Parents of children from about six years want a first robot that obeys a tablet without looking like a machine. We need a programmable toy robot in the form of an astronaut. It walks with visible steps and swinging arms, or glides, turns both ways, dances, speaks, lights lamps on its helmet and follows a hand held in front of it. The child also poses its arms by hand.

It lives on smooth indoor floors, is picked up by the head, dropped into boxes and pulled at by the limbs, and must stay upright when it starts, stops and turns. Commands come by Bluetooth. Parents change the cells with a household screwdriver, and no loose screw may get lost.

It is a middle-priced toy, so cost counts in every piece, but it must not feel flimsy. We are a toy maker with our own toolroom, presses, moulding, painting, printing and assembly lines. Our regular suppliers cover castings, turned and formed metal, springs, rubber, textiles, motors, electronics and packaging.

| Target | Value |
|---|---|
| Yearly volume | 100,000 |
| Height | 290 mm, ±5 mm |
| Existing carton, inside | 270 × 125 × 350 mm |
| Mass with cells | 700 g at most |
| Glide speed | 0.2 m/s at least |
| Floor edges to pass over | 1.5 mm |
| Supply | 4.5 V from AA cells (IEC LR6), 4 W in use |
| Force at the hand to pose an arm | 2 N at most |
| Child's push or pull, without damage | 20 N at a foot, 12 N at a hand, 50 N lifting by the helmet |
| Safety | EN 71-1, EN 62115 |

**Design reasoning**

**Steps without balancing**

The robot has to look as if it walks, but nobody asks it to climb. A true biped shifts its weight over one foot. At 700 g, with feet 41 mm off the middle, that takes 6.9 N × 41 mm = 0.28 N m in each leg, plus several servos and a balance sensor. That is too much for a middle-priced toy. I keep both feet on the floor and put a geared motor with two driven wheels in each boot. Both motors together give a glide; run in turn, they push one foot ahead of the other.

The torso must stay upright meanwhile. With only a hip and a knee pivot it would fold. So each leg is a parallelogram: the thigh, 52 mm between pivots, and a hidden acetal bar 15 mm behind it. A rocker in the pelvis, with a ball in each thigh, sends one leg back as the other goes forward. At 12° of swing a foot moves 52 × sin 12° = 11 mm each way, so a full step is about 43 mm. A preloaded spring in the rocker's tail draws the legs back toward level.

**The boot drive**

The spring sets the force. It is 0.7 mm wire with four coils, about 2.9 N/mm, and reaches 11 N at full stride. Taken at its far edge, 12.3 mm out, that is 0.14 N m on the rocker, or about 1.3 N at a driven foot.

A 130-size motor gives 1 mN m at 8,700 rpm. An 8-tooth pinion on a 28-tooth crown, then 10:36 and 10:38, make 47.9:1. With 64% efficiency the axle gets 31 mN m, which is 2.4 N at a 26 mm wheel, and the speed is 0.25 m/s. Without the middle stage the robot would run at 0.9 m/s and push with under 0.8 N in normal running, less than the spring asks at full stride. At the driver's current limit the axle sees 61 mN m, or 6.4 N on the last gear's teeth. Over a 3.4 mm face that is about 13 MPa, against the 25 MPa or so that acetal teeth endure.

The gears are moulded acetal. The axles are 3 mm cold-headed steel with a collar that stops the gear, and they run directly in the walls of a closed ABS case that keeps fluff out. Case and soles clear the floor by 1.8 mm.

**Where the cells go**

Cells in the boots would keep the weight low. But beside the gear case only 40 mm is free between idler and wheel, and an AA cell can be 50.5 mm long. Three cells also don't divide between two feet. They go into a backpack, which suits an astronaut. This puts weight high and behind, so the driven axles lie 29.5 mm behind the knees. The wheelbase is 60.5 mm.

**Hips that a child can pull**

A push of 20 N at the floor, 90 mm under the knee, puts 20 × 90 / 14.7 = 123 N into the bar at full swing. The bar is 3.6 mm thick, because at 2.6 mm it would buckle near 100 N. Its eyes see about 10 MPa. The posts that carry it are ABS, so two 4 mm steel dowels run through both halves of the pelvis, inside the posts and the hip trunnions. Beyond the dowel's end the post still sees about 30 MPa. At the knee a gusset props the post. The same push loads a rocker ball with 20 × 52 / 12.5 = 83 N, about 20 MPa in the rocker's arm.

Higher up, the push bends the waist with 20 N × 175 mm = 3.5 N m. A tongue on each side of the pelvis, about 15 mm wide, stands between ribs of the torso. If both share the load, they see roughly 18 MPa.

**Arms that swing and can be twisted**

Push rods from the thighs turn a crank at each shoulder. A rigid joint would break the rod the first time a child raises an arm, and plain friction would drift with wear and grease. I use a ring of 24 V-shaped teeth pressed together by a spring: 12.5 N × 6.8 mm × 1.1 gives about 0.1 N m. That is 0.8 N at the fist, and the rod sees no more than about 10 N. Elbows and wrists turn against squeezed O-rings. A sideways pull of 12 N at the fist, 120 mm from the shoulder, bends the hollow 7.6 mm shaft to about 38 MPa, so the shaft is acetal as well.

**Shells and what moulding asks of them**

At 100,000 a year, moulds pay for every plastic piece. Most ABS shells have walls of 1.6 mm (the backpack 1.4) and about 1.2° of draft, and bosses and ribs follow the pull. The torso splits into front and rear. Left and right halves would put a seam through the chest's middle window and need slides for its openings. The legs split left and right, because their pivots run across. Contacts are stamped brass. Motors, speaker, switches, LEDs, plugs, screws, pins and O-rings are bought.

**Light, sound and leads**

A board in the chest carries the Bluetooth controller, the motor driver and the sockets. Two infrared emitters and a receiver sit behind three separate dark caps in black sleeves, so that no shared clear plastic leads light straight across. Motor leads climb through shin, thigh and hip. The hip windows are 6.8 × 5.2 mm, so a finished 5.8 × 4.5 mm plug passes and nobody has to solder inside a leg. The arms carry no wires.

**Closing it up**

Each leg is built open on its half of the pelvis, then the halves are joined over dowels and rocker. The front torso lies on its face and takes sensor, speaker, board, helmet, arms and legs from above. The leads are plugged in, and the back closes with six screws. A parent opens only the battery door, whose two M3 screws are held captive by washers.

**Check**

- **Height:** met, 291 mm over the hood's raised back, within 285 to 295 mm.
- **Carton:** met, with legs level and arms down: about 112 of 125 mm deep and under 200 of 270 mm wide.
- **Mass:** to be tested. I plan on 555 g, but a tally of the pieces comes nearer 640 g.
- **Speed:** to be tested. By calculation it is 0.25 m/s at 4.5 V, if controller and sensor draw little enough for the 4 W limit; worn cells will run it slower. With everything running it would be missed: the limit would leave the motors 0.39 of their 0.7 A, so at most 0.25 × 0.39 / 0.7 = 0.14 m/s. The robot therefore doesn't speak while it glides.
- **Floor edges:** to be tested. The 1.8 mm clearance leaves 0.3 mm, but to climb the edge the driven wheels need a friction coefficient of tan 28° = 0.53, and of tan 38° = 0.78 to push the smaller idlers over it first, if these carry half the load. The tyres must give that.
- **Supply:** 4.5 V is met with three cells. Gliding takes 3.2 W for motors and lamps, but with everything running the robot would draw 1.2 A, or 5.4 W, and miss the 4 W. The controller therefore holds the total to 4 / 4.5 = 0.89 A by slowing the motors, and keeps the speaker silent during a glide. Motors and lamps then take 0.72 A at full speed; whether controller and sensor manage with the other 0.17 A has to be measured.
- **Posing force:** met by calculation for the shoulder, 0.8 N with the arm straight and about 1.1 N with the elbow bent; O-ring friction is to be tested.
- **20 N at a foot:** to be tested. As a pin-ended strut a bar 2.6 mm thick would buckle near 100 N, below its 123 N. At 3.6 mm it holds 100 × (3.6 / 2.6)³ = 265 N. The extra millimetre lies on its inner side, which brings the load 0.5 mm nearer the posts' roots, and the 5 mm pins on the posts see 123 × 1.95 / 12.3 = 20 MPa. The post's 30 MPa leaves little margin, as ABS yields near 40. Before the whole leg's test, a sideways push, 2.8 N m at the hip, has to be worked out.
- **12 N at a hand, 50 N at the helmet:** to be tested. The neck's lips see only about 7 MPa; the deck that holds them is only about 1.4 mm thick there, and its bending and the elbow's, 12 N × 85 mm = 1.0 N m, have to be calculated before a pull test.
- **Staying upright:** to be tested. A 0.3 s ramp to full speed shifts the load by about 13 mm if the mass centre is 150 mm up, and a full reversal in the same time by twice that. The driven axles are only 29.5 mm back and the backpack uses up part of that, so the controller takes 0.6 s over a full reversal, which brings its shift down to 13 mm. Stops have no ramp yet and need the same 0.3 s, as the idlers stand 31 mm ahead. A turn about one foot (0.38 m/s²) shifts the load 6 mm sideways. The mass centre itself is still to be calculated.
- **Drops into a box:** not shown; helmet lamps, arms and wheels need drop tests.
- **Turning, dancing, following a hand:** not shown. Each motor can reverse, but tyre scrub and the controller's program have to be tried.
- **Safety standards:** to be tested. **Cost:** not costed.

Three weaknesses stay open. Four leg pivots with 0.2 mm of play let the torso nod by 0.8/15, about 3°; that needs closer bores. Each foot carries only about 3 N, so tyre grip may give out before the motor does; the compound has to be chosen for it. And without encoders steps are timed, so the heading will drift; the buyer must be asked whether that will do.

design.py (build123d, millimetres) builds the pieces and their assembly, and ends with product, the parts list, where each made piece names the folder of its shop programs. Its other words: bodies: what moves as one, the first standing still; joins: how the copies of a body hold; joints: a tree, each at 0 in the pose drawn; holds_by: the pair that keeps a setting, or hand, or load; stops: copies that meet at the end of a range; loops: pins that close a linkage; couples: gears, screws, belts and cables; followers: pushed along until they touch; rolls: how it runs on the floor; springs: their two ends; cables: drawn only; order: each copy with the way it comes from, and how far; show: about six seconds of the product at work; along: threaded on before the wire is fixed; window: a spring in windows of both bodies; yearly: how many are made in a year; spec: the ratings, loads, sizes and flows of such a product; aside: pushed off its place meanwhile; drives: what moves each axis; tools: tool points with their payload. Part 1 of 4:

FILE: design.py
"""Programmable astronaut toy robot, 290 mm tall.

The robot faces -y and its left side is +x. Limb pieces are drawn for the left side and mirrored for the right.
A geared motor in each boot drives two wheels. Each thigh and a hidden bar form a parallelogram from hip to knee that keeps
boot and torso upright; a sprung rocker in the pelvis opposes the legs, and push rods swing the arms through slip clutches.
"""
from bisect import bisect
from functools import cache
from itertools import accumulate
from math import acos, asin, atan2, cos, degrees, hypot, pi, radians, sin, sqrt, tan

from build123d import *


# ---------------------------------------------------------------- common sizes
WALL, RIB = 1.6, 1.1
DRAFT, PIN_DRAFT = tan(radians(1.2)), tan(radians(0.65))
PLAY, PIVOT_PLAY = 0.25, 0.2     # across a moulded bearing; across the pivots of legs and shoulders
BIG, SMALL = 2.6, 2.3            # thread-forming screws
PILOT, PILOT_DEPTH = {BIG: 2.05, SMALL: 1.8}, 11
SCREW_FLOOR, SPIGOT, WASHER = 1.6, 1.2, 0.8    # wall under a screw's head; how far a boss enters its socket
LEFT, RIGHT, FRONT, BACK, UP, DOWN = (1, 0, 0), (-1, 0, 0), (0, -1, 0), (0, 1, 0), (0, 0, 1), (0, 0, -1)

# ---------------------------------------------------------------- axes, ranges and pose
KNEE_Z, THIGH, FOOT_X = 90, 52, 41
STRIDE, SWING = 6, 12            # the left thigh stands 6 degrees forward; each swings 12 either way
HIP_Z = KNEE_Z + THIGH * cos(radians(STRIDE))
SHOULDER_Z, HELMET_Z = 219, 261.5
ELBOW, SPLAY = (64.5, 0, -34), 13                # from the shoulder axis; the arm leans out
BEND, ELBOW_RANGE = 37, (-6, 82)    # the forearm stands at BEND to its black elbow; shoulders and wrists turn all round
ARM_POSE = {1: (67.5, -4, 0), -1: (-7.5, 12, 30)}    # left and right: clutch setting, elbow from BEND, wrist

# ---------------------------------------------------------------- boot and shin: x from the seam, y from the knee, z from the floor
# rows: z, x0, x1, y0, y1, fullness
SOLE_ROWS = [(1.8, -26.5, 26.5, -42, 48.5, 3.6), (5, -29, 29, -47.6, 51, 3.6), (10, -30.2, 30.2, -51.2, 51.8, 3.6), (18, -30.7, 30.7, -52.8, 52.2, 3.6), (28, -31, 31, -53.3, 52.5, 3.6)]
BOOT_ROWS = [(9, -29.8, 29.8, -52.4, 51.4, 3.6), (20, -29.6, 29.6, -52.2, 50.8, 3.6), (26, -29.1, 29.1, -51.8, 49.2, 3.6), (31, -27.2, 27.2, -47, 47.3, 3.6),
             (36, -25.5, 25.5, -39, 45, 3.6), (40, -24, 24, -28, 43, 3.6), (43, -21, 21, -16, 39, 3.6)]
CALF_ROWS = [(34, -22, 22, -8, 38, 3.4), (46, -25.5, 25.5, -8, 43, 3.4), (60, -26.5, 27, -12, 43, 3.4), (75, -25, 24, -16, 38, 3.4),
             (87, -22, 18.5, -18.5, 29, 4), (96, -21, 17, -18.5, 26.5, 4.5)]
GUARD_ROWS = [(34, -20, 20, -11, 12, 3.2), (43, -24.5, 24, -19, 17, 3.2), (52, -27.5, 27, -25.5, 21, 3.2), (65, -28.5, 27.5, -30, 22, 3.1),
              (78, -27.5, 25, -28.5, 19, 3.1), (91, -23.5, 19.5, -22.5, 12, 3.4)]
SOLE_LINE, SOLE_WALL = [(-70, 30.5), (-13, 12.5), (70, 15.5)], 1.8    # (y, z) where boot and sole meet
TREAD_DEPTH, TREAD_WIDTH, TREAD_BAND = 0.8, 3.6, 3.5
TREADS_ACROSS, TREADS_ALONG = (5, 13, 20.5), (-33, -22, -11, 0, 11, 22, 33)
ANKLE, ANKLE_D, ANKLE_FACE_D, ANKLE_X = (18, 32), 35, 25, 29.5
TOE_MARK, TOE_MARK_HALF, TOE_MARK_D = (-45.6, 30), 7, 5.4
TOE_CAP, TOE_CAP_RISE = [(-60, 29.6), (-27, 19.2), (-14, 37), (-14, 48), (-60, 48)], 0.4
KNEE_SCOOP, KNEE_SCOOP_D, KNEE_SCOOP_X = (5, 89), 29, {-1: 22.6, 1: 19}    # the round hollows about the knee ears
INTAKE, INTAKE_X = [(15, 69), (6, 56), (15, 52.5), (23, 57), (22, 67)], 24.8    # the hollow on the outer calf, ahead of its fin
FIN, FIN_X = ([(20, 69), (21, 54.5), (29, 51.5), (38, 57), (32, 69)], [(24, 66), (24.5, 58.5), (27, 56.5), (30, 59), (28, 66)]), (20.5, 29.2)    # foot and crown
KNEE_EAR_D, KNEE_EAR_X, KNEE_PIN = 19, {-1: (18.4, 25), 1: (14.4, 19.5)}, 8.6
SHIN_SCREWS = [(6, 0, KNEE_Z), (0.6, -24, 72), (10, -36, 27)]           # tips of the bosses
SOLE_SCREWS = [(23.4, -14, 15), (23.4, 24, 15)]                       # from below, on both sides

# ---------------------------------------------------------------- foot drive, in the boot's frame
MODULE, SHIFT, BACKLASH = 0.5, 0.3, 0.08
MOTOR_TEETH, CROWN_TEETH, PINION_TEETH, MIDDLE_TEETH, AXLE_TEETH = 8, 28, 10, 36, 38
RATIO = CROWN_TEETH / MOTOR_TEETH * MIDDLE_TEETH / PINION_TEETH * AXLE_TEETH / PINION_TEETH
WHEEL_D, RIM_D, WHEEL_X, IDLER_D, IDLER_X = 26, 21, (11.2, 18.2), 14, (11.2, 16.2)
AXLE, IDLER, MOTOR_Z, MIDDLE_ANGLE = (29.5, WHEEL_D / 2), (-31, IDLER_D / 2), 14.5, 128
LAST_CENTRES, MIDDLE_CENTRES = (MODULE * (PINION_TEETH + z) / 2 for z in (AXLE_TEETH, MIDDLE_TEETH))
MIDDLE = (AXLE[0] + LAST_CENTRES * cos(radians(MIDDLE_ANGLE)), AXLE[1] + LAST_CENTRES * sin(radians(MIDDLE_ANGLE)))
CROWN = (MIDDLE[0] - sqrt(MIDDLE_CENTRES ** 2 - (MIDDLE[1] - MOTOR_Z) ** 2), MOTOR_Z)
MOTOR_Y = CROWN[0] - 14.8                                             # the motor's front face
CROWN_X, MIDDLE_X, AXLE_GEAR_X = (-4.3, -2.8, 1.9), (-1.2, 1.6, 6.2), (2.2, 5.6, 7.2)
CROWN_FLANKS = [(6.9, -1.65, 0.16, 0.57), (8, -1.72, 0.12, 0.85)]     # sections of a face tooth: radius, x of its tip, half width at tip and foot
CROWN_THRUST, END_PLAY, MOTOR_PLAY, MOTOR_RIBS = 0.05, 0.2, 0.05, 5.2    # behind the crown; beside the gears; round the motor; ribs on its flats, off its axis
AXLE_D, AXLE_LENGTH, GEAR_PIN_D, GEAR_PIN_LENGTH = 3, 34, 2, 16
AXLE_SEAT_D, AXLE_COLLAR = 3.6, (4.6, 1.2)                            # the gear's seat clears the wheels' knurls; the collar is its stop
PRESS, PINION_PRESS, TYRE_STRETCH = 0.04, 0.02, 0.7                   # knurls and a flat carry the torque, so the acetal is stretched by about 1%
MOTOR_SHAFT_D, MOTOR_FLAT, PINION_AT, MOTOR_FLATS, MOTOR_BOSSES = 2, 0.6, 5.3, 15, (6, 10)
CASE = [(-35.5, 1.8, 3), (41, 1.8, 10), (41, 18, 9), (27.8, 33.6, 9), (-20, 33.6, 3), (-31.2, 23, 3), (-31.2, 15), (-35.5, 11, 2)]
CASE_HALF, CASE_WALL = 9.4, 1.2
GEAR_ROOM = (20.5, 6.2)                                               # the hollow in the lid's floor that clears the axle gear's teeth: diameter, depth
CASE_SCREWS, CASE_PEGS, CASE_PEG_D = [(1.3, -13.4, 29.4), (1.3, 6, 27)], [(-23, 23.5), (15, 28)], 4

# ---------------------------------------------------------------- thigh: x from the robot's middle, y and z from the hip axis
THIGH_ROWS = [(-41, 23, 51, -14.5, 21.5, 3.4), (-32, 16, 51, -18, 23, 3), (-22, 11.5, 49.5, -20, 24, 2.8), (-12, 12.2, 46.5, -21, 23.5, 2.8),
              (0, 12.5, 42.5, -21.5, 22.8, 3.2), (21.5, 12.5, 34, -21.5, 22, 3.4)]
THIGH_ENDS, THIGH_SEAM = ((2.5, 0.1, 0.08), (21.5, 0.1, 0.94)), (28, -0.2)
KNEE_X, TONGUE = (27, 51), [(-12, -35), (-14.5, -52, 12), (-8, -THIGH - 10, 7), (8.5, -THIGH - 10, 8), (8.5, -35)]
THIGH_SCREWS = [(24, -7.5, -16.5), (30, -1, -30)]
PANEL, PANEL_THICK = [(-11.4, -34.6, 4), (13.4, -34.6, 4), (18, -14, 20), (15, 16, 9), (-14, 16, 9), (-16.5, -12, 20)], 1.5
PANEL_PADS, PANEL_PAD, PANEL_PAD_RISE = [(1, -6), (1, -15), (1, -24)], (16, 8), 0.8
PANEL_PEGS, PANEL_PEG_D = [(7, -21), (0, 10.5)], 3
CATCHES, CATCH = [(51, 6, -34.25, -1), (36, 0.5, 15.9, 1)], (6, 1.2, 8, 0.65)    # root and way; width, thickness, length, barb
BAR_OFFSET, BAR_X, BAR_WIDTH, BAR_THICK, BAR_PIN, BAR_EYE = 15, 29, 7, 3.6, 5, 9
BAR_GUSSET = ((4, 20), 14)                                            # under the bar's knee post: depth at its tip and its root, reach
HIP_WALL, HIP_END, HIP_PIN = 11, 35.4, (8, 6)
DOWEL, DOWEL_BORE = (4, 50), 4.46                                     # through trunnions and posts, to carry their bending
ROD_PEG, ROD_PEG_D = (-12.5, 5), 4
ROCKER_UP, ROCKER_ARM, ROCKER_BALL, ROCKER_PIN, ROCKER_THICK = 12.5, 14, 6, 4.4, 3.4
ROCKER = [(4, -4.2), (8.5, -3.2), (12, -2.1), (13, -2.1), (13, 2.1), (12, 2.1), (8.5, 3.2), (6.4, 4), (6.4, 14.5, 2)]    # half its outline, with the spring's tail
ROCKER_RIBS, ROCKER_WINDOW = (3.55, 5.55), 5.1                        # its bearings, above and below it; half the way through the pelvis wall
HIP_WIRES, PLUG_WINDOW = (5.6, -7.9), (6.8, 5.2)                      # passes a JST PHR-2 plug, 5.8 x 4.5
HIP_ACCESS, HIP_ACCESS_D = (-6.4, -6.9), 6.5                          # under the panel, for the lower screw of the pelvis
LEAD_IN = 0.6                                                         # at the eyes of bars and rods

# ---------------------------------------------------------------- pelvis and linkage, in the robot's frame
PELVIS_ROWS = [(128, -15, 15, -20, 21, 3.2), (142, -19.5, 19.5, -21, 21, 3.2), (154, -24.5, 24.5, -21.2, 19.4, 2.7), (164, -26.6, 26.6, -21.6, 18.6, 2.6),
               (190, -27.6, 27.6, -22, 18.6, 2.6)]
PELVIS_ENDS, PELVIS_TOP, SCOOP_R = ((14.5, 0.15, 0.85), None), 170, 23.2
WAIST_TONGUE, WAIST_RIBS = (-9.45, 6.05), (176, 188.4)                # where the torso's ribs meet the tongues of the pelvis: y, z
TONGUE_X, TONGUE_ROOT = 23.7, 5                                       # each tongue's inner face, and the radius at its root
TONGUE_HOLLOW = (-6.4, 3.6, 178, 1.8)                                 # cores it out between its edges: y, y, from z, depth
TONGUE_GUSSETS, TONGUE_GUSSET = (-9.3, 6.7), (1.8, 14)                # under its edges, on the scoop's roof: y; thickness, x of the free end
PELVIS_SCREWS = [(-2.6, -6, HIP_Z - 7.2), (4, 12.6, 165.9)]
CENTRING_X, CENTRING_Y, CENTRING_SPRING = 4.5, 9, (0.7, 6.6, 4, 10.4)    # half the window; its place; spring: wire, outside, coils, free length
ROD_X, ROD_THICK, ROD_BEND = (6.4, 11.8), 2.4, (28, 44)
CRANK_R, CRANK_ANGLE, CRANK_PEG_D, CRANK_X = 11.5, -15, 4, (20.6, 22.8, 38)
CLUTCH_TEETH, CLUTCH_R, CLUTCH_RISE, CLUTCH_X = 24, (5.4, 8.2), 0.6, 17.4
SHAFT_D, SHAFT_SQUARE, SHAFT_END, SLEEVE_D = 7.6, 4.8, 7.4, 12
BEARING_X, THRUST_RIBS = (26.2, 27.6), 6.9                            # the sleeve's inner bearing; the ribs behind the crank, off its axis
CUP_FLOOR, CUP_GAP = 1.6, 0.9                                         # the spring's cup meets the clutch disc when the arm is pulled out so far
CUP_DEPTH = CLUTCH_X - SHAFT_END - CUP_GAP
KEY, KEY_X, CLUTCH_SPRING = 18, (40.3, 43.5), (0.8, 8.2, 4, 15)

# ---------------------------------------------------------------- torso, in the robot's frame
TRUNK_ROWS = [(155, -27.4, 27.4, -23.4, 21.6, 2.6), (164, -29, 29, -24.6, 21.4, 2.6), (174, -30.2, 30.2, -27, 21.4, 2.6), (187, -33.5, 33.5, -28, 21.5, 2.8),
              (202, -35.6, 35.6, -28.5, 21.6, 3.2), (222, -36, 36, -27, 21.6, 3.4), (242, -35.2, 35.2, -25, 21.6, 3.4), (253.2, -33.6, 33.6, -22.6, 21.4, 3.2)]
TRUNK_ENDS = (None, (5, 0.14, 0.16))
# rows of the chest and back plates: z, half width and depth of the middle face, half width and depth at the side
CHEST_ROWS = [(187, 13, 24.5, 28, 12), (203.5, 19.5, 35.6, 36.7, 19), (234, 25, 30.3, 37.4, 24.5), (250, 23, 26.4, 30.6, 19.4)]
BACK_ROWS = [(181, 28.6, 23.5, 30.9, 19.5), (203.5, 31.5, 23.5, 36.7, 17), (234, 31.5, 23.5, 37.4, 17), (250, 26.6, 23.5, 30.6, 18)]
SLOPE = ((0, -32, 228.5), (0, -1, 1))                                 # a point and the normal of the face that carries the collar
SKIRT = [(7, 157), (11, 158.6), (17, 163.5), (29, 168), (45, 170)]    # lower edge of the torso: x, z
TORSO_SCREWS, WAIST_FIN = [(19.5, -5.4, 175), (28.7, -9, 201.5), (28, -9, 236.5)], 2
WAIST_PILOT = 15                                                      # the lowest screws' pilots core their stout bosses down to the wall
DECK_Z, NECK = (229.6, 231), (9, 8)
WINDOW_Z, WINDOW_PITCH, WINDOW_D, WINDOW_Y = 212, 10, 6.6, -33.1
CHEST_DISC, CHEST_DISC_D = (31, 223), 10
GRILLE = [(4, 161), (9, 162.5), (15.5, 169), (17, 173), (15, 177), (9, 179.5), (3, 179.5), (0, 177.2)]
GRILLE_SLOTS = [(9, 168.4), (11.6, 173.4)]                            # half length, z
COLLAR, COLLAR_THICK = [(17.6, 229.4, 5), (22.6, 239.5), (28.4, 246.6), (30, 250.4)], 1.5
COLLAR_PEG, COLLAR_PEG_D = (14.6, 232.8), 2.4
SPEAKER_Z, SPEAKER_Y, SPEAKER_D, SPEAKER_SCREW = 176.5, -21.2, 27, (17.5, 184.5)
SPEAKER_DEPTH, SPEAKER_PAD = 4.5, (11, 1.5)
CLAMP_Y = SPEAKER_Y + SPEAKER_DEPTH + SPEAKER_PAD[1] * 2 / 3          # squeezes the pad by a third
SENSOR_Y, SENSOR_SCREW_X, SENSOR_BOARD = (-30.4, -22.5), 19, (46, 17)
CAP_D, CAP_FLANGE, HOLDER_WALL = 4.4, (5.8, 1.1), 1.1                 # each window is a cap in a black sleeve
CAP_LENGTH = SENSOR_Y[0] + HOLDER_WALL - WINDOW_Y
BOARD_Y, BOARD_Z, BOARD, BOARD_THICK, BOARD_SCREW = -16, 209, (51, 37), 1.2, (21.6, 14)
# JST PH sockets on the main board: x, z, ways
SOCKETS = {"speaker": (15, 194.4, 2), "left motor": (7.6, 194.4, 2), "right motor": (0.2, 194.4, 2), "sensor": (-10.4, 194.4, 5),
           "battery": (0, 201.4, 2), "button": (0, 207.4, 2), "left lamp": (4, 223.6, 2), "right lamp": (-4, 223.6, 2)}
PLUG_PITCH, PLUG_TOP, WIRE, WIRE_BEND, SENSOR_PADS = 2, 8, 1.1, 4, (-5, -6.9, 3.6)    # the sensor's wire holes: x, z from its middle, pitch

# ---------------------------------------------------------------- backpack
PACK, PACK_Y, PACK_WALL = (38, 167, 260, 9), (23.5, 48, 57), 1.4      # half width, z0, z1, corner; front, seam, back
PACK_TAB, PACK_TAB_Y = [(41, 201, 1.8), (41, 214, 1.8), (34, 221), (34, 194)], (41, 53)    # the raised block on each side, across the seam
PACK_SCREWS, COVER_SCREWS, PACK_WIRES = [(27.2, 186), (27.2, 227)], [(30, 175), (30, 252)], (26.6, 193.5)
CELL_D, CELL_LENGTH, CELL_PITCH, CELL_Y = 14.3, 50.3, 15, 32.3        # IEC LR6 (AA)
CELLS = [(CELL_PITCH, 0), (0, 1), (-CELL_PITCH, 0)]                   # x, and the end at which the minus pole lies
BAY_Z, CONTACT, CONTACT_THICK, CELL_SPRING = (181, 238.6), (13, 12), 0.5, (0.5, 5.6, 3, 9)
DIMPLE = (3, 0.6)    # reaches a plus pole past the hooks, but not the flat end of a reversed cell
BAY_HALF, BAY_TOP, CONTACT_LIP = 1.5 * CELL_PITCH, CELL_Y + CONTACT[1] / 2 + 0.2, 0.9    # the cover's well reaches over the contacts by this lip
DOOR_LAP, DOOR_EAR, DOOR_SCREW = 2.3, 4.3, (28.6, sum(BAY_Z) / 2)
CAPTIVE, CAPTIVE_Y, RETAINER = (10, 3.8, 2.3), 54.4, (6, 0.6)         # M3 captive screw: length, thread, waist; where its head bears; its retaining washer
DOOR_SEAT, INSERT_Y = CAPTIVE_Y - SCREW_FLOOR, CAPTIVE_Y - CAPTIVE[0] + CAPTIVE[1]
SWITCH_AT, SWITCH_Y, SWITCH_HOLES, SWITCH_TRAVEL = (-10, 249), 50, 18, 3
BUTTON_AT, BUTTON_Y = (15, 249), 44

# ---------------------------------------------------------------- helmet: z from its centre
HELMET_R, VISOR_Y, HELMET_BACK = 28.5, -12.3, 21
OPENING = [(-10.8, 34), (-13.6, 13.8), (-21.6, 12.2, 2), (-24, 0, 30), (-21.6, -12.4, 2), (-17.6, -14.6), (-28, -32), (-50, -32), (-50, 34)]
CREST, CREST_RISE = [(-5, 34), (-3, 15, 4), (4, 10, 4), (26, 14), (26, 34)], 1    # the raised back of the hood
VISOR_RIM, VISOR_WALL = -8.6, 1.4
HELMET_SCREWS = [(-8, 9, 15), (-8, 9, -15)]
LAMP_X, LAMP_DISC, LAMP_DISC_D, LAMP_SCREW_Y = (28.8, 29.9, 38.8), -13, 19.4, -0.5
LAMP_WIRES_Y, LAMP_WIRES_D = -5.6, 4.2                                # passes the LED on its lead
POD = [(-25, -6.8, 2), (-10, -7.8, 30), (6, -4.6, 3), (6, 4.6, 3), (-10, 7.8, 30), (-25, 6.8, 2)]
LENS, LED_AT = (6, 4.6), (33.4, -16.6)
LENS_BACK, LENS_RIBS = -22, 3.4                                       # the back of the lens's flange; the ribs behind it, off the LED's axis
LAMP_SEAT, LAMP_PEGS, LAMP_PEG_D = 26.6, [(-15, 5), (-15, -5)], 2     # the pegs clock holder and pod

# ---------------------------------------------------------------- arm: x from the robot's middle, y and z from the shoulder axis
DRUM_X, DRUM_R, DOME_R, DOME_X = (38.4, 51), 26, 22.8, 71
PAULDRON = [(25.4, 3), (22.4, 20, 3), (9, 28, 4), (-3, 28.4)]         # the raised block on the drum: depth, z
VENTS, VENT = (6, 8.8, 11.6, 14.4), (41.6, 46.6, 1.7)
ARM_ROWS = [(-44, 52.2, 79.6, -13.6, 13.6, 2.3), (-28, 49.4, 77.4, -14.2, 14.2, 2.3), (-14, 48.5, 75.5, -14, 14, 2.3), (-2.5, 49, 74, -12, 12, 2.3)]
ARM_SCREWS = [(55, -6, 7), (63, -1, -18.6)]
ELBOW_R, ELBOW_FLAT, ELBOW_LOBE, ELBOW_ARCH, ELBOW_DROP = 11, 8.2, 5.4, (2.4, 1.8), 14
RING_ROWS = [(-14, -12.8, 12.8, -12.8, 12.8, 2), (-10.5, -12.6, 12.6, -12.4, 12.4, 2), (-7, -11.4, 11.4, -10, 10, 2)]
BAND_ROWS = [(-13.9, -13.7, 13.7, -13.7, 13.7, 2), (-11.6, -13.7, 13.7, -13.7, 13.7, 2)]    # the rim where the elbow meets the forearm
FRICTION_BORE, FRICTION_PIN, FRICTION_X = 6.3, 4.1, 10.9              # O-rings 4 x 1.5, squeezed by a quarter
STUB, STUB_Z, ELBOW_WALL = 5, (-10, -11.4), 2.1

# ---------------------------------------------------------------- forearm and hand: along z from the top of the forearm
FOREARM_ROWS = [(-50, -16.6, 16.6, -16.8, 16.6, 3.1), (-39, -18.8, 18.8, -18, 18.2, 2.8), (-27, -19.8, 19.8, -18.4, 19, 2.5), (-15, -18.7, 18.7, -15.4, 19, 2.2),
                (-7, -16.2, 16.2, -10.8, 17.8, 2.1), (0, -13.4, 13.4, -7.4, 15.4, 2), (9.6, -10, 10, -5, 9.8, 2)]
WRIST_Z, WRIST_SPIGOT, BUSH_TOP = -50, 12.6, 9
WRIST_BORE, WRIST_PIN, WRIST_CORE, BUSH_D = 8.3, 6.1, 2.6, 12         # O-ring 6 x 1.5, squeezed by a quarter
WRIST_LIP, WRIST_LEAD = 1.1, (0.5, 1)                                 # the spigot's height; the O-ring's lead-in, across and along the bore
FOREARM_END = [(-40, -40), (-14.4, -43, 5), (-10.4, WRIST_Z, 4), (40, WRIST_Z)]    # (y, z) where forearm and cuff meet
FOREARM_SCREWS = [(0, -7, -20), (-8.5, -6, -35)]
CUFF_ROWS, CUFF_WALL = [(-55.4, -15.8, 15.8, -16.6, 15.9, 3.3), (-40, -17, 17, -17.2, 17, 3)], 1.3
CUFF_MOUTH = [(-40, -55), (-14.6, -55, 3), (-10, -52, 3), (-2, -53.6, 10), (40, -53.6)]
HAND_SEAM = (-10.5, -0.2)                                             # between palm and plate: the hand is cocked back from the wrist
PALM_ROWS = [(-75, 1.2, 10, -14.4, 14.4, 3.4), (-67, -0.7, 12.6, -15.2, 15.2, 3.2), (-59, -3.4, 13, -14.2, 14.2, 2.8), (-52.6, -6.5, 11, -11.5, 11.5, 2.4)]
THUMB_ROWS = [(-74.5, -5.6, 5, -15.4, -10.4, 2.4), (-69, -9.6, 5, -16.2, -9.6, 2.6), (-60, -10.4, 5, -15.4, -8.6, 2.6), (-54, -7.6, 5, -12.2, -6, 2.4)]
HEEL_ROWS = [(-74.5, -4, 5, 9.2, 14.8, 2.4), (-69, -7.6, 5, 7.8, 15.6, 2.6), (-60, -9, 5, 7.4, 15, 2.6), (-54, -7.4, 5, 5.6, 12, 2.4)]
BALL_ROWS = [(-72, -4, 5, -5, 4, 2.2), (-63, -7, 5, -5.6, 4.6, 2.2), (-54.6, -7.6, 5, -4.6, 3.8, 2.2)]
KNUCKLE_Z, CURL, FINGER, FINGER_PITCH, FINGER_TIPS = -73, 8.8, (2.8, 4), 7.1, (2.6, 3.2, 2.8, 2)
KNUCKLE_X = HAND_SEAM[0] + HAND_SEAM[1] * KNUCKLE_Z
HAND_PEGS, HAND_PEG_X, HAND_PEG_D = [(-7, -67), (7, -67)], (0.5, 4), 2.4    # their roots, and the mouths of their sockets


# ---------------------------------------------------------------- forms
def blend(rows, z):
    """The sizes at height z, on a curve that passes through the rows and never overshoots them; it runs straight on past the last."""
    rates = [[(v - u) / (b[0] - a[0]) for u, v in zip(a, b)] for a, b in zip(rows, rows[1:])]
    slopes = [rates[0], *([2 * p * q / (p + q) if p * q > 0 else 0 for p, q in zip(a, b)] for a, b in zip(rates, rates[1:])), rates[-1]]
    if not rows[0][0] <= z <= rows[-1][0]:
        end = 0 if z < rows[0][0] else -1
        return [v + rate * (z - rows[end][0]) for v, rate in zip(rows[end], slopes[end])]
    k = min(max(bisect([r[0] for r in rows], z) - 1, 0), len(rows) - 2)
    h = rows[k + 1][0] - rows[k][0]
    t = (z - rows[k][0]) / h
    return [(1 + 2 * t) * (1 - t) ** 2 * a + t * (1 - t) ** 2 * h * p + t * t * (3 - 2 * t) * b + t * t * (t - 1) * h * q
            for a, b, p, q in zip(rows[k], rows[k + 1], slopes[k], slopes[k + 1])]


def stations(rows, wall, ends, count):
    """Sections at even steps, set in by wall. An end is None (open), or (depth, share across x, share across y) by which it rounds off."""
    def section(share, inset):
        low, high = (z + way * (inset if end else -2 * (inset > 0) - inset) for z, way, end in zip((rows[0][0], rows[-1][0]), (1, -1), ends))
        z = low + (high - low) * (1 - cos(share * pi)) / 2
        size, below, above = blend(rows, z), blend(rows, z - 1.5), blend(rows, z + 1.5)
        for k in range(1, 5):
            size[k] += inset * hypot(1, (above[k] - below[k]) / 3) * (1 if k % 2 else -1)
        for end, left in zip(ends, (z - low, high - z)):
            if end and left < end[0] - inset:
                drop = 1 - sqrt(1 - (0.99 * (1 - left / (end[0] - inset))) ** 2)
                for k, part in ((1, end[1]), (3, end[2])):
                    step = (size[k + 1] - size[k]) / 2 * part * drop
                    size[k], size[k + 1] = size[k] + step, size[k + 1] - step
        return size

    fine = [section(i / 400, wall) for i in range(401)]
    run = [0, *accumulate(hypot(b[0] - a[0], max(abs(v - u) for u, v in zip(a[1:5], b[1:5]))) for a, b in zip(fine, fine[1:]))]
    return [fine[min(bisect(run, run[-1] * i / (count - 1) - 1e-9), 400)] for i in range(count)]


def seam_plane(pull, side, seam=(0, 0), past=0):
    """The parting of two half shells, facing the half on that side. seam: where it lies at z = 0, and its slope."""
    at = seam[0] - side * past
    return Plane((at, 0, 0), z_dir=(side, 0, -side * seam[1])) if pull == "x" else Plane((0, at, 0), z_dir=(0, side, -side * seam[1]))


def skin(rows, pull, side, wall=0, ends=(None, None), seam=(0, 0), count=16):
    """Half of a smooth body through rows (z, x0, x1, y0, y1, fullness), with draft along pull ("x" or "y").
    With wall it is the room inside, which reaches past the parting and past an open end."""
    tilts, wires = (1 if ends[0] else -1, -1 if ends[1] else 1), []
    for z, x0, x1, y0, y1, fullness in stations(rows, wall, ends, count):
        u0, u1, crown = (y0, y1, x1 if side > 0 else x0) if pull == "x" else (x0, x1, y1 if side > 0 else y0)
        base = seam[0] + seam[1] * z - side * 1.2
        tilt = tilts[0] + (tilts[1] - tilts[0]) * (z - rows[0][0]) / (rows[-1][0] - rows[0][0])
        corner = 2 ** (-1 / fullness)
        p = 2 * corner - 1.15
        q = (4 * corner - 1 - p) / 2
        poles = []
        for across, up in ((1, 0), (1, p), (q, q), (p, 1), (-p, 1), (-q, q), (-1, p), (-1, 0)):
            lean = DRAFT * abs(crown - base) * up
            u = (u0 + u1) / 2 + across * max((u1 - u0) / 2 - lean, 0.3)
            v, w = base + (crown - base) * up, z + lean * tilt
            poles.append((v, u, w) if pull == "x" else (u, v, w))
        arch = Edge.make_bspline(poles, [0, 0, 0, 0, 1, 2, 2, 3, 4, 4, 4, 4], 3)
        wires.append(Wire([arch, Edge.make_line(poles[-1], poles[0])]))
    return Solid.make_loft(wires).split(seam_plane(pull, side, seam, 0.6 * (wall > 0)))


def plate(rows, side, wall=0):
    """A faceted chest or back plate through rows (z, half width and depth of its middle face, half width and depth at its side)."""
    wires = []
    for k, (z, middle, depth, half, flank) in enumerate(rows):
        end = (k == 0) - (k == len(rows) - 1)
        corners = [(half, -3), (half - (flank + 3) * DRAFT, flank, 3), (middle, depth, 3)]
        outline = inset([*((x, side * y, *r) for x, y, *r in corners), *((-x, side * y, *r) for x, y, *r in corners[::-1])], wall)
        wires.append(Plane((0, 0, z + wall * (end or (0.6 if k == 1 else 0))), x_dir=LEFT, z_dir=(0, -side * end * DRAFT, 1)) * polygon(outline))
    return Solid.make_loft(wires, True).split(seam_plane("y", side, past=0.6 * (wall > 0)))


def polygon(corners):
    """A closed outline through corners (u, v) or (u, v, radius)."""
    runs = []
    for a, b, c in zip(corners[-1:] + corners[:-1], corners, corners[1:] + corners[:1]):
        at = Vector(b[:2])
        u, v = (Vector(a[:2]) - at).normalized(), (Vector(c[:2]) - at).normalized()
        half = acos(max(-1, min(1, u.dot(v)))) / 2
        runs.append((at + u * (b[2] / tan(half)), at + (u + v).normalized() * (b[2] / sin(half) - b[2]), at + v * (b[2] / tan(half))) if len(b) > 2 else (at,))
    edges = []
    for run, following in zip(runs, runs[1:] + runs[:1]):
        edges += [Edge.make_three_point_arc(*run)] if len(run) > 1 else []
        edges.append(Edge.make_line(run[-1], following[0]))
    return Wire(edges)


def inset(corners, by):
    """The same corners, set in all round."""
    by *= 1 if sum(a[0] * b[1] - a[1] * b[0] for a, b in zip(corners, corners[1:] + corners[:1])) > 0 else -1
    moved = []
    for a, b, c in zip(corners[-1:] + corners[:-1], corners, corners[1:] + corners[:1]):
        u, v = (Vector(b[:2]) - Vector(a[:2])).normalized(), (Vector(c[:2]) - Vector(b[:2])).normalized()
        shift = Vector(-u.Y - v.Y, u.X + v.X) * (by / (1 + u.dot(v)))
        moved.append((b[0] + shift.X, b[1] + shift.Y, *(max(r - by * (1 if u.cross(v).Z > 0 else -1), 0.3) for r in b[2:])))
    return moved


def rectangle(u0, u1, v0, v1, *radius):
    return [(u0, v0, *radius), (u1, v0, *radius), (u1, v1, *radius), (u0, v1, *radius)]


def centred(at, size, *radius):
    return rectangle(at[0] - size[0] / 2, at[0] + size[0] / 2, at[1] - size[1] / 2, at[1] + size[1] / 2, *radius)


def both_sides(half):
    """An outline that is symmetric about u = 0, from its half."""
    return [*half, *((-u, *rest) for u, *rest in half[::-1] if u)]


def obround(a, b, width):
    along = (Vector(b) - Vector(a)).normalized() * (width / 2)
    across = Vector(-along.Y, along.X)
    return [(c.X, c.Y, width / 2 - 0.1) for c in (Vector(a) - along - across, Vector(b) + along - across, Vector(b) + along + across, Vector(a) - along + across)]


def polar(radius, angle):
    return radius * cos(radians(angle)), radius * sin(radians(angle))


def swung(point, angle):
    """A point (y, z) of a limb that is swung forward by angle."""
    return polar(hypot(*point), degrees(atan2(point[1], point[0])) - angle)


def at_x(x):
    """The plane (y, z) at x; heights run along +x."""
    return Plane.YZ.offset(x)


def at_y(y):
    """The plane (x, z) at y; heights run along -y, toward the front."""
    return Plane.XZ.offset(-y)


def at_z(z):
    return Plane.XY.offset(z)


def pad(plane, outline, height, draft=0.7):
    """An outline raised from a plane, its sides leaning in by draft degrees (out, if negative)."""
    if not draft:
        return Solid.extrude(plane * Face(polygon(outline)), plane.z_dir * height)
    return Solid.make_loft([plane * polygon(outline), plane.offset(height) * polygon(inset(outline, abs(height) * tan(radians(draft))))], True)


def rib(plane, outline, height):
    """A rib, from its free edge to its thicker root."""
    return pad(plane, outline, height, -0.6)


def block(x0, x1, y0, y1, z0, z1):
    return Solid.make_box(abs(x1 - x0), abs(y1 - y0), abs(z1 - z0), Plane((min(x0, x1), min(y0, y1), min(z0, z1))))


def rod(start, end, d, d_end=None):
    """A cylinder or cone between two points."""
    axis = Vector(end) - Vector(start)
    at = Plane(Vector(start), z_dir=axis)
    return Solid.make_cylinder(d / 2, axis.length, at) if d_end in (None, d) else Solid.make_cone(d / 2, d_end / 2, axis.length, at)


def cone(start, end, d, grows=1):
    """A drafted pin or core that is d across at its start, and grows (or, with -1, narrows) toward its end."""
    return rod(start, end, d, d + grows * 2 * PIN_DRAFT * (Vector(end) - Vector(start)).length)


def turned(profile, start=(0, 0, 0), way=UP, seam=None):
    """A profile of (radius, height) revolved about the axis that leaves start along way; seam: the side on which it closes."""
    return Solid.revolve(Plane.XZ * Face(polygon(profile)), 360, Axis.Z).moved(Location(Plane(Vector(start), x_dir=seam, z_dir=Vector(way))))


def peg(root, way, d, length):
    """A drafted peg with a lead-in."""
    tip = d / 2 - length * PIN_DRAFT * (length > 3)
    return turned([(0, 0), (d / 2, 0), (tip, length - 0.4), (tip - 0.3, length), (0, length)], root, way)


def socket(mouth, way, d, outside, length, depth=PILOT_DEPTH):
    """A tube that opens along way, with a lead-in, a drafted bore of d and a root that lies length behind its mouth."""
    r, hole, depth = outside / 2, d / 2, min(depth, length - 0.5)
    return turned([(0, -depth), (hole - depth * PIN_DRAFT, -depth), (hole, -0.3), (hole + 0.25, 0), (r - 0.2, 0), (r, -0.3), (r + length * PIN_DRAFT, -length), (0, -length)], mouth, way)


def boss(at, way, d, length, depth=PILOT_DEPTH):
    """A screw boss whose tip is at `at` and looks along way."""
    return socket(at, way, PILOT[d], 2 * d + 0.1, length, depth)


def well(at, way, d, length, spigot=SPIGOT):
    """The tube that meets a boss's tip at `at`, and takes the screw's head."""
    return cone(Vector(at) - Vector(way) * spigot, Vector(at) + Vector(way) * length, 2 * d + 2.3)


def well_bore(at, way, d, length, spigot=SPIGOT):
    """Socket, screw hole and head room of that tube."""
    r, hole = d + 0.15, d / 2 + 0.15
    return turned([(0, -spigot - 0.1), (r + 0.2, -spigot - 0.1), (r, -spigot + 0.3), (r, 0), (hole, 0), (hole, SCREW_FLOOR), (d + 0.05, SCREW_FLOOR),
                   (d + 0.05 + length * PIN_DRAFT, length), (0, length)], at, way)


def half_shell(outside, room, fittings, seam):
    """A half shell with its bosses and ribs, which grow out of the wall and may reach past the parting."""
    with BuildPart() as shell:
        add(outside)
        with BuildPart(mode=Mode.SUBTRACT):
            add(room)
            add(fittings, mode=Mode.SUBTRACT)
        proud = [f for f in fittings if min(seam.to_local_coords(Vector(v)).Z for v in f.vertices()) < -0.3]
        if proud:
            add([end for f in proud for end in (f & seam * block(-400, 400, -400, 400, -50, 0)).solids()])
    return shell.part


def mirrored(shape):
    """The piece for the other side of the robot."""
    with BuildPart() as piece:
        add(shape)
        mirror(about=Plane.YZ, mode=Mode.REPLACE)
    return piece.part


def pair(points):
    """Points (x, ...) on both sides of the robot."""
    return [(side * x, *rest) for x, *rest in points for side in (1, -1)]


# ---------------------------------------------------------------- shin, boot and sole
def under_sole_line(side):
    """All that lies under the joint between boot and sole, which falls a little toward the side, for draft."""
    return pad(at_x(-side * 10), [*SOLE_LINE, (SOLE_LINE[-1][0], -30), (SOLE_LINE[0][0], -30)], side * 60)


@cache
def shin_body(side, wall=0):
    """Boot with its toe cap, calf, shin guard, ankle disc and knee ear as one half body; the outer calf has an intake and a fin."""
    way, (root, crown), ear = (side, 0, 0), KNEE_EAR_X[side], KNEE_EAR_D / 2 - wall
    root = -0.5 if wall else root
    with BuildPart() as body:
        add(skin(BOOT_ROWS, "x", side, wall, (None, (2, 0, 0))))
        add(skin(BOOT_ROWS, "x", side, wall - TOE_CAP_RISE, (None, (2, 0, 0))) & pad(at_x(-side), inset(TOE_CAP, wall), side * 36))
        add(skin(CALF_ROWS, "x", side, wall))
        add(skin(GUARD_ROWS, "x", side, wall, (None, (2.5, 0.08, 0.1))))
        add(rod((side * (KNEE_SCOOP_X[side] - wall), *KNEE_SCOOP), (side * 32, *KNEE_SCOOP), KNEE_SCOOP_D + 2 * wall, KNEE_SCOOP_D + 2 * wall + 3), mode=Mode.SUBTRACT)
        if side > 0:
            add(pad(at_x(INTAKE_X - wall), inset(INTAKE, -wall / 2), 6, -30), mode=Mode.SUBTRACT)
            add(Solid.make_loft([at_x(x - wall) * polygon(inset(outline, wall * 0.7)) for x, outline in zip(FIN_X, FIN)], True))
        add(turned([(0, 12), (ANKLE_D / 2 + 0.3 - wall, 12), (ANKLE_D / 2 - wall, ANKLE_X - 3.5 - wall / 2), (ANKLE_FACE_D / 2 - wall / 3, ANKLE_X - wall),
                    *([] if wall else [(ANKLE_FACE_D / 2 - 2, ANKLE_X), (ANKLE_FACE_D / 2 - 2.6, ANKLE_X + 0.6)]), (0, ANKLE_X - wall + 0.6 * (not wall))], (0, *ANKLE), way))
        add(turned([(0, root), (ear + (crown - root) * DRAFT, root), (ear, crown - wall - 1.2), (ear - 1.2, crown - wall), (0, crown - wall)], (0, 0, KNEE_Z), way))
        if not wall:
            add(turned([(0, 0), (TOE_MARK_D / 2, 0), (TOE_MARK_D / 2 - 0.2, TOE_MARK_HALF + 1.5, 2), (0, TOE_MARK_HALF + 1.5)], (0, *TOE_MARK), way))
    return body.part


def sole_pilots(side):
    return [cone((side * x, y, z - 0.5), (side * x, y, z + 7.4), PILOT[BIG], -1) for x, y, z in SOLE_SCREWS]


def bar_gusset(tip):
    """The gusset that props the bar's post against the shin's wall."""
    (short, long), reach = BAR_GUSSET
    ends = ((tip, RIB / 2, short), (tip - reach, RIB / 2 + reach * PIN_DRAFT, long))
    return Solid.make_loft([at_x(x) * polygon(rectangle(BAR_OFFSET - half, BAR_OFFSET + half, KNEE_Z - drop, KNEE_Z)) for x, half, drop in ends], True)


@cache
def shin_half(side):
    """The outer (1) or inner (-1) half of the left shin with its boot."""
    way, bar, cheek, pin = (side, 0, 0), BAR_X - FOOT_X, KNEE_X[side > 0] - FOOT_X + side * 0.2, KNEE_PIN / 2
    fittings = [socket((side * (CASE_HALF + 0.1), y, z), (-side, 0, 0), CASE_PEG_D + 0.2, CASE_PEG_D + 2.4, 24, 20) for y, z in CASE_PEGS]
    fittings += [rib(at_x(side * (x - 2.8)), rectangle(y - 2.5, y + 2.5, z + 0.05, z + 8.4), side * 12) for x, y, z in SOLE_SCREWS]
    fittings.append(rib(at_x(0), rectangle(20.8, 32, 94.4, 95.7), side * 24))
    fittings += [rib(at_x(cheek + side * 0.5), rectangle(y0, y1, 94.45, 95.65), side * 12) for y0, y1 in ((-22, -7.4), (7.4, 22))]
    fittings.append(turned([(1.9, -3), (pin - 0.4, -3), (pin, -2.6), (pin, 0), (pin + 1, 0), (pin + 1.2, 14), (1.9, 14)], (cheek, 0, KNEE_Z), way))
    if side > 0:
        fittings += [boss(at, RIGHT, BIG, 26) for at in SHIN_SCREWS]
        fittings.append(socket((bar + BAR_THICK + 0.2, BAR_OFFSET, KNEE_Z), RIGHT, 3.2, 5.6, 30, 20))
    else:
        fittings += [well(at, RIGHT, BIG, 42) for at in SHIN_SCREWS]
        fittings.append(turned([(0, BAR_THICK + 3), (1.2, BAR_THICK + 3), (1.5, BAR_THICK + 2.6), (1.5, BAR_THICK + 0.3), (BAR_PIN / 2, BAR_THICK + 0.3), (BAR_PIN / 2, 0), (3.2, 0), (3.35, -12), (0, -12)], (bar - 0.15, BAR_OFFSET, KNEE_Z), LEFT))
        fittings.append(bar_gusset(bar - 0.65))
    with BuildPart() as half:
        add(half_shell(shin_body(side), shin_body(side, WALL), fittings, seam_plane("x", side)))
        add(under_sole_line(side), mode=Mode.SUBTRACT)
        add(sole_pilots(side), mode=Mode.SUBTRACT)
        if side < 0:
            add([well_bore(at, RIGHT, BIG, 42) for at in SHIN_SCREWS], mode=Mode.SUBTRACT)
    return half.part


def make_left_shin_outer():
    return shin_half(1)


def make_left_shin_inner():
    return shin_half(-1)


def make_right_shin_outer():
    return mirrored(shin_half(1))


def make_right_shin_inner():
    return mirrored(shin_half(-1))


def sole_body(wall=0):
    """The left half of the sole's body."""
    return skin(SOLE_ROWS, "x", 1, wall, ((wall + 0.1, 0, 0), None)).split(seam_plane("x", 1))


@cache
def make_sole():
    floor = SOLE_ROWS[0][0] - 1
    band = [(y, z - TREAD_BAND) for y, z in SOLE_LINE]
    top = lambda y: band[1][1] + max((y - band[1][0]) * (b[1] - band[1][1]) / (b[0] - band[1][0]) for b in (band[0], band[2]))
    grooves = [pad(at_z(floor), rectangle(x - TREAD_WIDTH / 2, x + TREAD_WIDTH / 2, way * 39, way * 60), top(way * (52 - x / 3)) - floor, 2) for x in TREADS_ACROSS for way in (1, -1)]
    grooves += [pad(at_z(floor), rectangle(25.4, 40, y - TREAD_WIDTH / 2, y + TREAD_WIDTH / 2), top(y) - floor, 2) for y in TREADS_ALONG]
    grooves += [pad(at_z(floor), rectangle(-2, 0.6, way * 39, way * 60), 28, 0.6) for way in (1, -1)]
    with BuildPart() as sole:
        add(sole_body())
        add(grooves, mode=Mode.SUBTRACT)
        add(sole_body(TREAD_DEPTH))
        with BuildPart(mode=Mode.SUBTRACT):
            add(sole_body(SOLE_WALL))
            add([cone(at, (*at[:2], 0), 2 * BIG + 2.2) for at in SOLE_SCREWS], mode=Mode.SUBTRACT)
        add(under_sole_line(1), mode=Mode.INTERSECT)
        add([cone(at, (*at[:2], 9), 2 * BIG + 2.2) for at in SOLE_SCREWS])
        add([well_bore(at, DOWN, BIG, 16) for at in SOLE_SCREWS], mode=Mode.SUBTRACT)
        add(sole_window(), mode=Mode.SUBTRACT)
        mirror(about=Plane.YZ)
    return sole.part


def sole_window():
    """The opening for gear case and wheels."""
    case, wheel, idler = CASE_HALF + 0.6, WHEEL_X[1] + 0.8, IDLER_X[1] + 0.8
    outline = [(-1, CASE[0][0] - 0.6), (case, CASE[0][0] - 0.6), (case, IDLER[0] - 7.4), (idler, IDLER[0] - 7.4), (idler, IDLER[0] - 3.8),
               (wheel, IDLER[0] - 3.8), (wheel, IDLER[0] + 3.8), (idler, IDLER[0] + 3.8), (idler, IDLER[0] + 7.4), (case, IDLER[0] + 7.4),
               (case, AXLE[0] - 10.8), (wheel, AXLE[0] - 10.8), (wheel, AXLE[0] + 10.8), (-1, AXLE[0] + 10.8)]
    return pad(at_z(0), outline, 6, -1)


# ---------------------------------------------------------------- thigh
@cache
def thigh_body(side, wall=0):
    """Thigh and knee tongue as one half body."""
    seam, cheek = seam_plane("x", side, THIGH_SEAM, 0.6 * (wall > 0)), KNEE_X[side > 0] - side * wall
    with BuildPart() as body:
        add(skin(THIGH_ROWS, "x", side, wall, THIGH_ENDS, THIGH_SEAM, 20))
        add(pad(at_x(cheek), inset(TONGUE, wall + 0.3), -side * 18, -1).split(seam))
    return body.part


def hip_slot(centre, width, angle, x, height):
    """The way that a pin at centre takes round the hip axis."""
    return pad(at_x(x), obround(swung(centre, angle), swung(centre, -angle), width), height)


def hip_recess():
    """The room for the hip screw, under the panel."""
    return cone((HIP_END - 0.2, 0, 0), (50, 0, 0), 8.6)


def thigh_notches(side):
    """The ways out at the knee, for the motor's wires and for the bar."""
    wires = pad(at_x(THIGH_SEAM[0] + THIGH_SEAM[1] * -60 - side), rectangle(-8, -1, -66, -57), side * 4)
    return [wires] if side > 0 else [wires, pad(at_x(40), rectangle(BAR_OFFSET - 4.6, 26, -45, -37.4), BAR_X - 41)]


def panel_holes():
    return [cone((50, y, z), (31 - z / 3, y, z), PANEL_PEG_D + 0.3, -1) for y, z in PANEL_PEGS]


def catch_outline(catch, corners):
    """An outline (x, z) from corners given as depth from a catch's root and distance out from the panel's edge."""
    x, _, z, way = catch
    return [(x - depth, z + way * out) for depth, out in corners]


def catch_windows():
    width, thick, _, barb = CATCH
    return [pad(at_x(x + 3), rectangle(y - width / 2 - 0.3, y + width / 2 + 0.3, z + way * 0.08, z - way * (thick + barb + 0.1)), -12, -0.7) for x, y, z, way in CATCHES]


@cache
def thigh_half(side):
    """The outer (1) or inner (-1) half of the left thigh."""
    if side > 0:
        fittings = [well(at, LEFT, BIG, 30) for at in THIGH_SCREWS] + [cone((HIP_END - 3, 0, 0), (50, 0, 0), 11)]
        fittings.append(rib(at_x(BAR_X + BAR_THICK + 0.25), rectangle(BAR_OFFSET - 1.6, BAR_OFFSET - 0.5, -15, -7), 14))    # keeps the bar on its post
        fittings += [cone((32 - z / 3, y, z), (52, y, z), PANEL_PEG_D + 2.4) for y, z in PANEL_PEGS]
        fittings += [rib(at_x(x - CATCH[2]), rectangle(y - CATCH[0] / 2, y + CATCH[0] / 2, z, z + way * 1.3), 10) for x, y, z, way in CATCHES]    # ledges for the panel's catches
    else:
        fittings = [boss(at, LEFT, BIG, 22) for at in THIGH_SCREWS] + [cone((17, 0, 0), (10, 0, 0), HIP_PIN[0] + 3)]
        fittings += [rib(at_x(17), rectangle(way * (ROCKER_BALL / 2 - 0.6), way * (ROCKER_BALL / 2 + 1.6), ROCKER_UP - 3.8, ROCKER_UP + 3.8), -8) for way in (1, -1)]
    with BuildPart() as half:
        add(half_shell(thigh_body(side), thigh_body(side, WALL), fittings, seam_plane("x", side, THIGH_SEAM)))
        add(rod((KNEE_X[side > 0] - 3, 0, -THIGH), (KNEE_X[side > 0] + 3, 0, -THIGH), KNEE_PIN + PIVOT_PLAY), mode=Mode.SUBTRACT)
        add([*thigh_notches(side), cone((THIGH_SEAM[0], *HIP_ACCESS), (THIGH_SEAM[0] + side * 20, *HIP_ACCESS), HIP_ACCESS_D, -1)], mode=Mode.SUBTRACT)
        if side > 0:
            add([well_bore(at, LEFT, BIG, 30) for at in THIGH_SCREWS] + panel_holes() + catch_windows(), mode=Mode.SUBTRACT)
            add([hip_recess(), rod((30, 0, 0), (40, 0, 0), HIP_PIN[1] + PIVOT_PLAY)], mode=Mode.SUBTRACT)
        else:
            add(rod((HIP_WALL + 0.2, 0, 0), (13.6, 0, 0), HIP_PIN[0] + 2.6))
            add([peg((15, *ROD_PEG), RIGHT, ROD_PEG_D + 0.1, 14.4)])
            add(cone((HIP_WALL, 0, 0), (18, 0, 0), HIP_PIN[0] + PIVOT_PLAY), mode=Mode.SUBTRACT)
            add(hip_slot((BAR_OFFSET, 0), 8, SWING + 1, 24, -14), mode=Mode.SUBTRACT)
            add(pad(at_x(17.5), rectangle(-ROCKER_BALL / 2 - 0.17, ROCKER_BALL / 2 + 0.17, ROCKER_UP - 3.2, ROCKER_UP + 3.2), -8), mode=Mode.SUBTRACT)
            add(pad(at_x(HIP_WALL), centred(HIP_WIRES, PLUG_WINDOW, 0.8), 7, -0.7), mode=Mode.SUBTRACT)
    return half.part


def make_left_thigh_outer():
    return thigh_half(1)


def make_left_thigh_inner():
    return thigh_half(-1)


def make_right_thigh_outer():
    return mirrored(thigh_half(1))


def make_right_thigh_inner():
    return mirrored(thigh_half(-1))

def panel_body(wall):
    return skin(THIGH_ROWS, "x", 1, wall, THIGH_ENDS, THIGH_SEAM, 20)


def panel_catch(catch):
    """A snap arm whose barb leads in at 25 degrees. The upper barb is square; the lower lets go at 60 degrees when the panel is prised up."""
    (width, thick, length, barb), (x, y, z, way) = CATCH, catch
    heel, crest = (length + 0.05, length + 0.05) if way > 0 else (length - 0.05, length + 0.35)
    side = [(-1.1, 0), (heel, 0.1), (crest, 0.1 + barb), (length + 0.55, 0.1 + barb), (length + 2.1, 0), (length + 2.1, 0.12 - thick), (-1.1, -thick)]
    taper = pad(at_x(x + 2), rectangle(y - width / 2, y + width / 2, z - 3, z + 3), -14)
    return pad(at_y(y + width), catch_outline(catch, side), 2 * width, 0) & taper


@cache
def make_left_thigh_panel():
    """The dark cover over the thigh's screws, with three raised pads: two pegs place it, and two catches hold it."""
    with BuildPart() as panel:
        add(panel_body(-PANEL_THICK - 0.15))
        add(pad(at_x(26), PANEL, 34, 1), mode=Mode.INTERSECT)
        with BuildPart():
            add([pad(at_x(42), centred(at, PANEL_PAD, 1.5), 14, 1) for at in PANEL_PADS])
            add(panel_body(-PANEL_THICK - 0.15 - PANEL_PAD_RISE), mode=Mode.INTERSECT)
        with BuildPart(mode=Mode.SUBTRACT):
            add(panel_body(-0.15))
            add([cone((50, y, z), (33 - z / 3, y, z), PANEL_PEG_D + 0.2, -1) for y, z in PANEL_PEGS], mode=Mode.SUBTRACT)
        add([panel_catch(catch) for catch in CATCHES])
    return panel.part


def make_right_thigh_panel():
    return mirrored(make_left_thigh_panel())


@cache
def make_leg_bar():
    """The second side of the leg's parallelogram."""
    with BuildPart() as bar:
        with BuildSketch(Plane.YZ):
            with Locations((0, -THIGH / 2)):
                Rectangle(BAR_WIDTH, THIGH)
            with Locations((0, 0), (0, -THIGH)):
                Circle(BAR_EYE / 2)
                Circle((BAR_PIN + PIVOT_PLAY) / 2, mode=Mode.SUBTRACT)
        extrude(amount=BAR_THICK)
        chamfer([eye for eye in bar.edges().filter_by(GeomType.CIRCLE) if eye.is_closed], LEAD_IN)
    return bar.part


# ---------------------------------------------------------------- foot drive
def gear(teeth, shift, z0, z1, backlash=BACKLASH):
    """Spur teeth about z with 20 degree involute flanks; a tooth points along +x."""
    pitch = MODULE * teeth / 2
    base, root, tip = pitch * cos(radians(20)), pitch - MODULE * (1.25 - shift), pitch + MODULE * (0.95 + shift)
    involute = lambda r: tan(acos(base / r)) - acos(base / r)
    half = lambda r: degrees((MODULE * (pi / 2 + 2 * shift * tan(radians(20))) - backlash) / (2 * pitch) + involute(pitch) - involute(max(r, base)))
    start, edges = max(base, root + 0.1), []
    for k in range(teeth):
        at = 360 * k / teeth
        rise, fall = ([polar(r, at + way * half(r)) for r in (root, start, (start + tip) / 2, tip)] for way in (-1, 1))
        edges += [Edge.make_line(*rise[:2]), Edge.make_three_point_arc(*rise[1:]), Edge.make_line(rise[3], fall[3]), Edge.make_three_point_arc(*fall[:0:-1]),
                  Edge.make_line(fall[1], fall[0]), Edge.make_line(fall[0], polar(root, at + 360 / teeth - half(root)))]
    return Solid.extrude(at_z(z0) * Face(Wire(edges)), (0, 0, z1 - z0))


def bore(d, z0, z1):
    """A bore along z with a lead-in at each end."""
    return turned([(0, z0 - 1), (d / 2 + 0.2, z0 - 1), (d / 2 + 0.2, z0), (d / 2, z0 + 0.25), (d / 2, z1 - 0.25), (d / 2 + 0.2, z1), (d / 2 + 0.2, z1 + 1), (0, z1 + 1)])


@cache
def make_motor_pinion():
    """Its teeth are full; the backlash comes off the crown's."""
    with BuildPart() as pinion:
        add(gear(MOTOR_TEETH, SHIFT, 0, 4, 0))
        with BuildPart(mode=Mode.SUBTRACT):
            Cylinder((MOTOR_SHAFT_D - PINION_PRESS) / 2, 10)
            split(bisect_by=at_x(MOTOR_FLAT), keep=Keep.BOTTOM)
    return pinion.part


@cache
def make_crown_gear():
    """Face teeth for the motor's pinion, and the first spur pinion."""
    back, face, end = CROWN_X
    flanks = [at_x(r) * polygon([(-foot, face - 0.1), (foot, face - 0.1), (top, tip), (-top, tip)]) for r, tip, top, foot in CROWN_FLANKS]
    tooth = Solid.make_loft(flanks, True)
    with BuildPart() as crown:
        add(rod((0, 0, back), (0, 0, face), 16.4))
        with PolarLocations(0, CROWN_TEETH):
            add(tooth)
        add(gear(PINION_TEETH, SHIFT, face, end))
        add(bore(GEAR_PIN_D + 0.1, back, end), mode=Mode.SUBTRACT)
    return crown.part


@cache
def make_middle_gear():
    back, face, end = MIDDLE_X
    with BuildPart() as wheel:
        add(gear(MIDDLE_TEETH, -SHIFT, back, face))
        add(turned([(3.2, back), (7, back), (6.8, back + 1.2), (3.4, back + 1.2)]), mode=Mode.SUBTRACT)
        add(gear(PINION_TEETH, SHIFT, face, end))
        add(bore(GEAR_PIN_D + 0.1, back, end), mode=Mode.SUBTRACT)
    return wheel.part


@cache
def make_axle_gear():
    back, face, end = AXLE_GEAR_X
    with BuildPart() as wheel:
        add(gear(AXLE_TEETH, -SHIFT, back, face))
        add(turned([(3.6, face), (7.4, face), (7.2, face - 1.6), (3.6, face - 1.6)]), mode=Mode.SUBTRACT)
        add(rod((0, 0, face), (0, 0, end), 6.8))
        add(bore(AXLE_SEAT_D - PRESS, back, end), mode=Mode.SUBTRACT)
    return wheel.part


def axle_profile():
    r, half, seat, (collar, thick), (back, _, end) = AXLE_D / 2, AXLE_LENGTH / 2, AXLE_SEAT_D / 2, AXLE_COLLAR, AXLE_GEAR_X
    return [(0, -half), (r - 0.3, -half), (r, 0.3 - half), (r, back - thick), (collar / 2, back - thick), (collar / 2, back), (seat, back), (seat, end - 0.5), (r, end),
            (r, half - 0.3), (r - 0.3, half), (0, half)]


@cache
def make_axle():
    """Knurled where wheels and gear are pressed on: the gear stops on the collar, the wheels on the ends."""
    with BuildPart() as axle:
        add(turned(axle_profile()))
    return axle.part


def hub(outside, width, flange):
    """A dished wheel about z, from its inner face; pressed to the floor of its blind bore, it stands clear of the gear case."""
    r, hole, floor, end = outside / 2, (AXLE_D - PRESS) / 2, AXLE_LENGTH / 2 - WHEEL_X[0], WHEEL_X[1] - WHEEL_X[0]
    rim = [(r + flange, 0), (r + flange, 0.9), (r, 0.9)] if flange else [(r - 0.5, 0), (r, 0.8)]
    return turned([(0, floor), (hole, floor), (hole, 0.3), (hole + 0.25, 0), *rim, (r - (width - 1.3) * PIN_DRAFT, width - 0.5), (r - 0.5, width), (r - 1.4, width), (r - 1.5, 1.5),
                   (3.1, 1.5), (3, end), (0, end)])


@cache
def make_wheel():
    with BuildPart() as wheel:
        add(hub(RIM_D, WHEEL_X[1] - WHEEL_X[0], 1))
    return wheel.part


@cache
def make_idler():
    with BuildPart() as idler:
        add(hub(IDLER_D, IDLER_X[1] - IDLER_X[0], 0))
    return idler.part


@cache
def make_tyre():
    """Stretched onto the rim."""
    r, rim, width = WHEEL_D / 2, (RIM_D - TYRE_STRETCH) / 2, WHEEL_X[1] - WHEEL_X[0]
    with BuildPart() as tyre:
        add(turned([(rim, 0.9), (r - 0.5, 0.9), (r, 1.5), (r - 0.06, width - 0.8), (r - 0.8, width), (rim - (width - 0.9) * PIN_DRAFT, width)]))
    return tyre.part


def case_body(side, wall=0):
    return pad(at_x(-side * 0.6 * (wall > 0)), inset(CASE, wall), side * (CASE_HALF - wall + 0.6 * (wall > 0)))


def case_notch(side):
    """For the motor's wires."""
    return pad(at_x(-side), rectangle(-22, -18, 29, 36), side * 3.2)
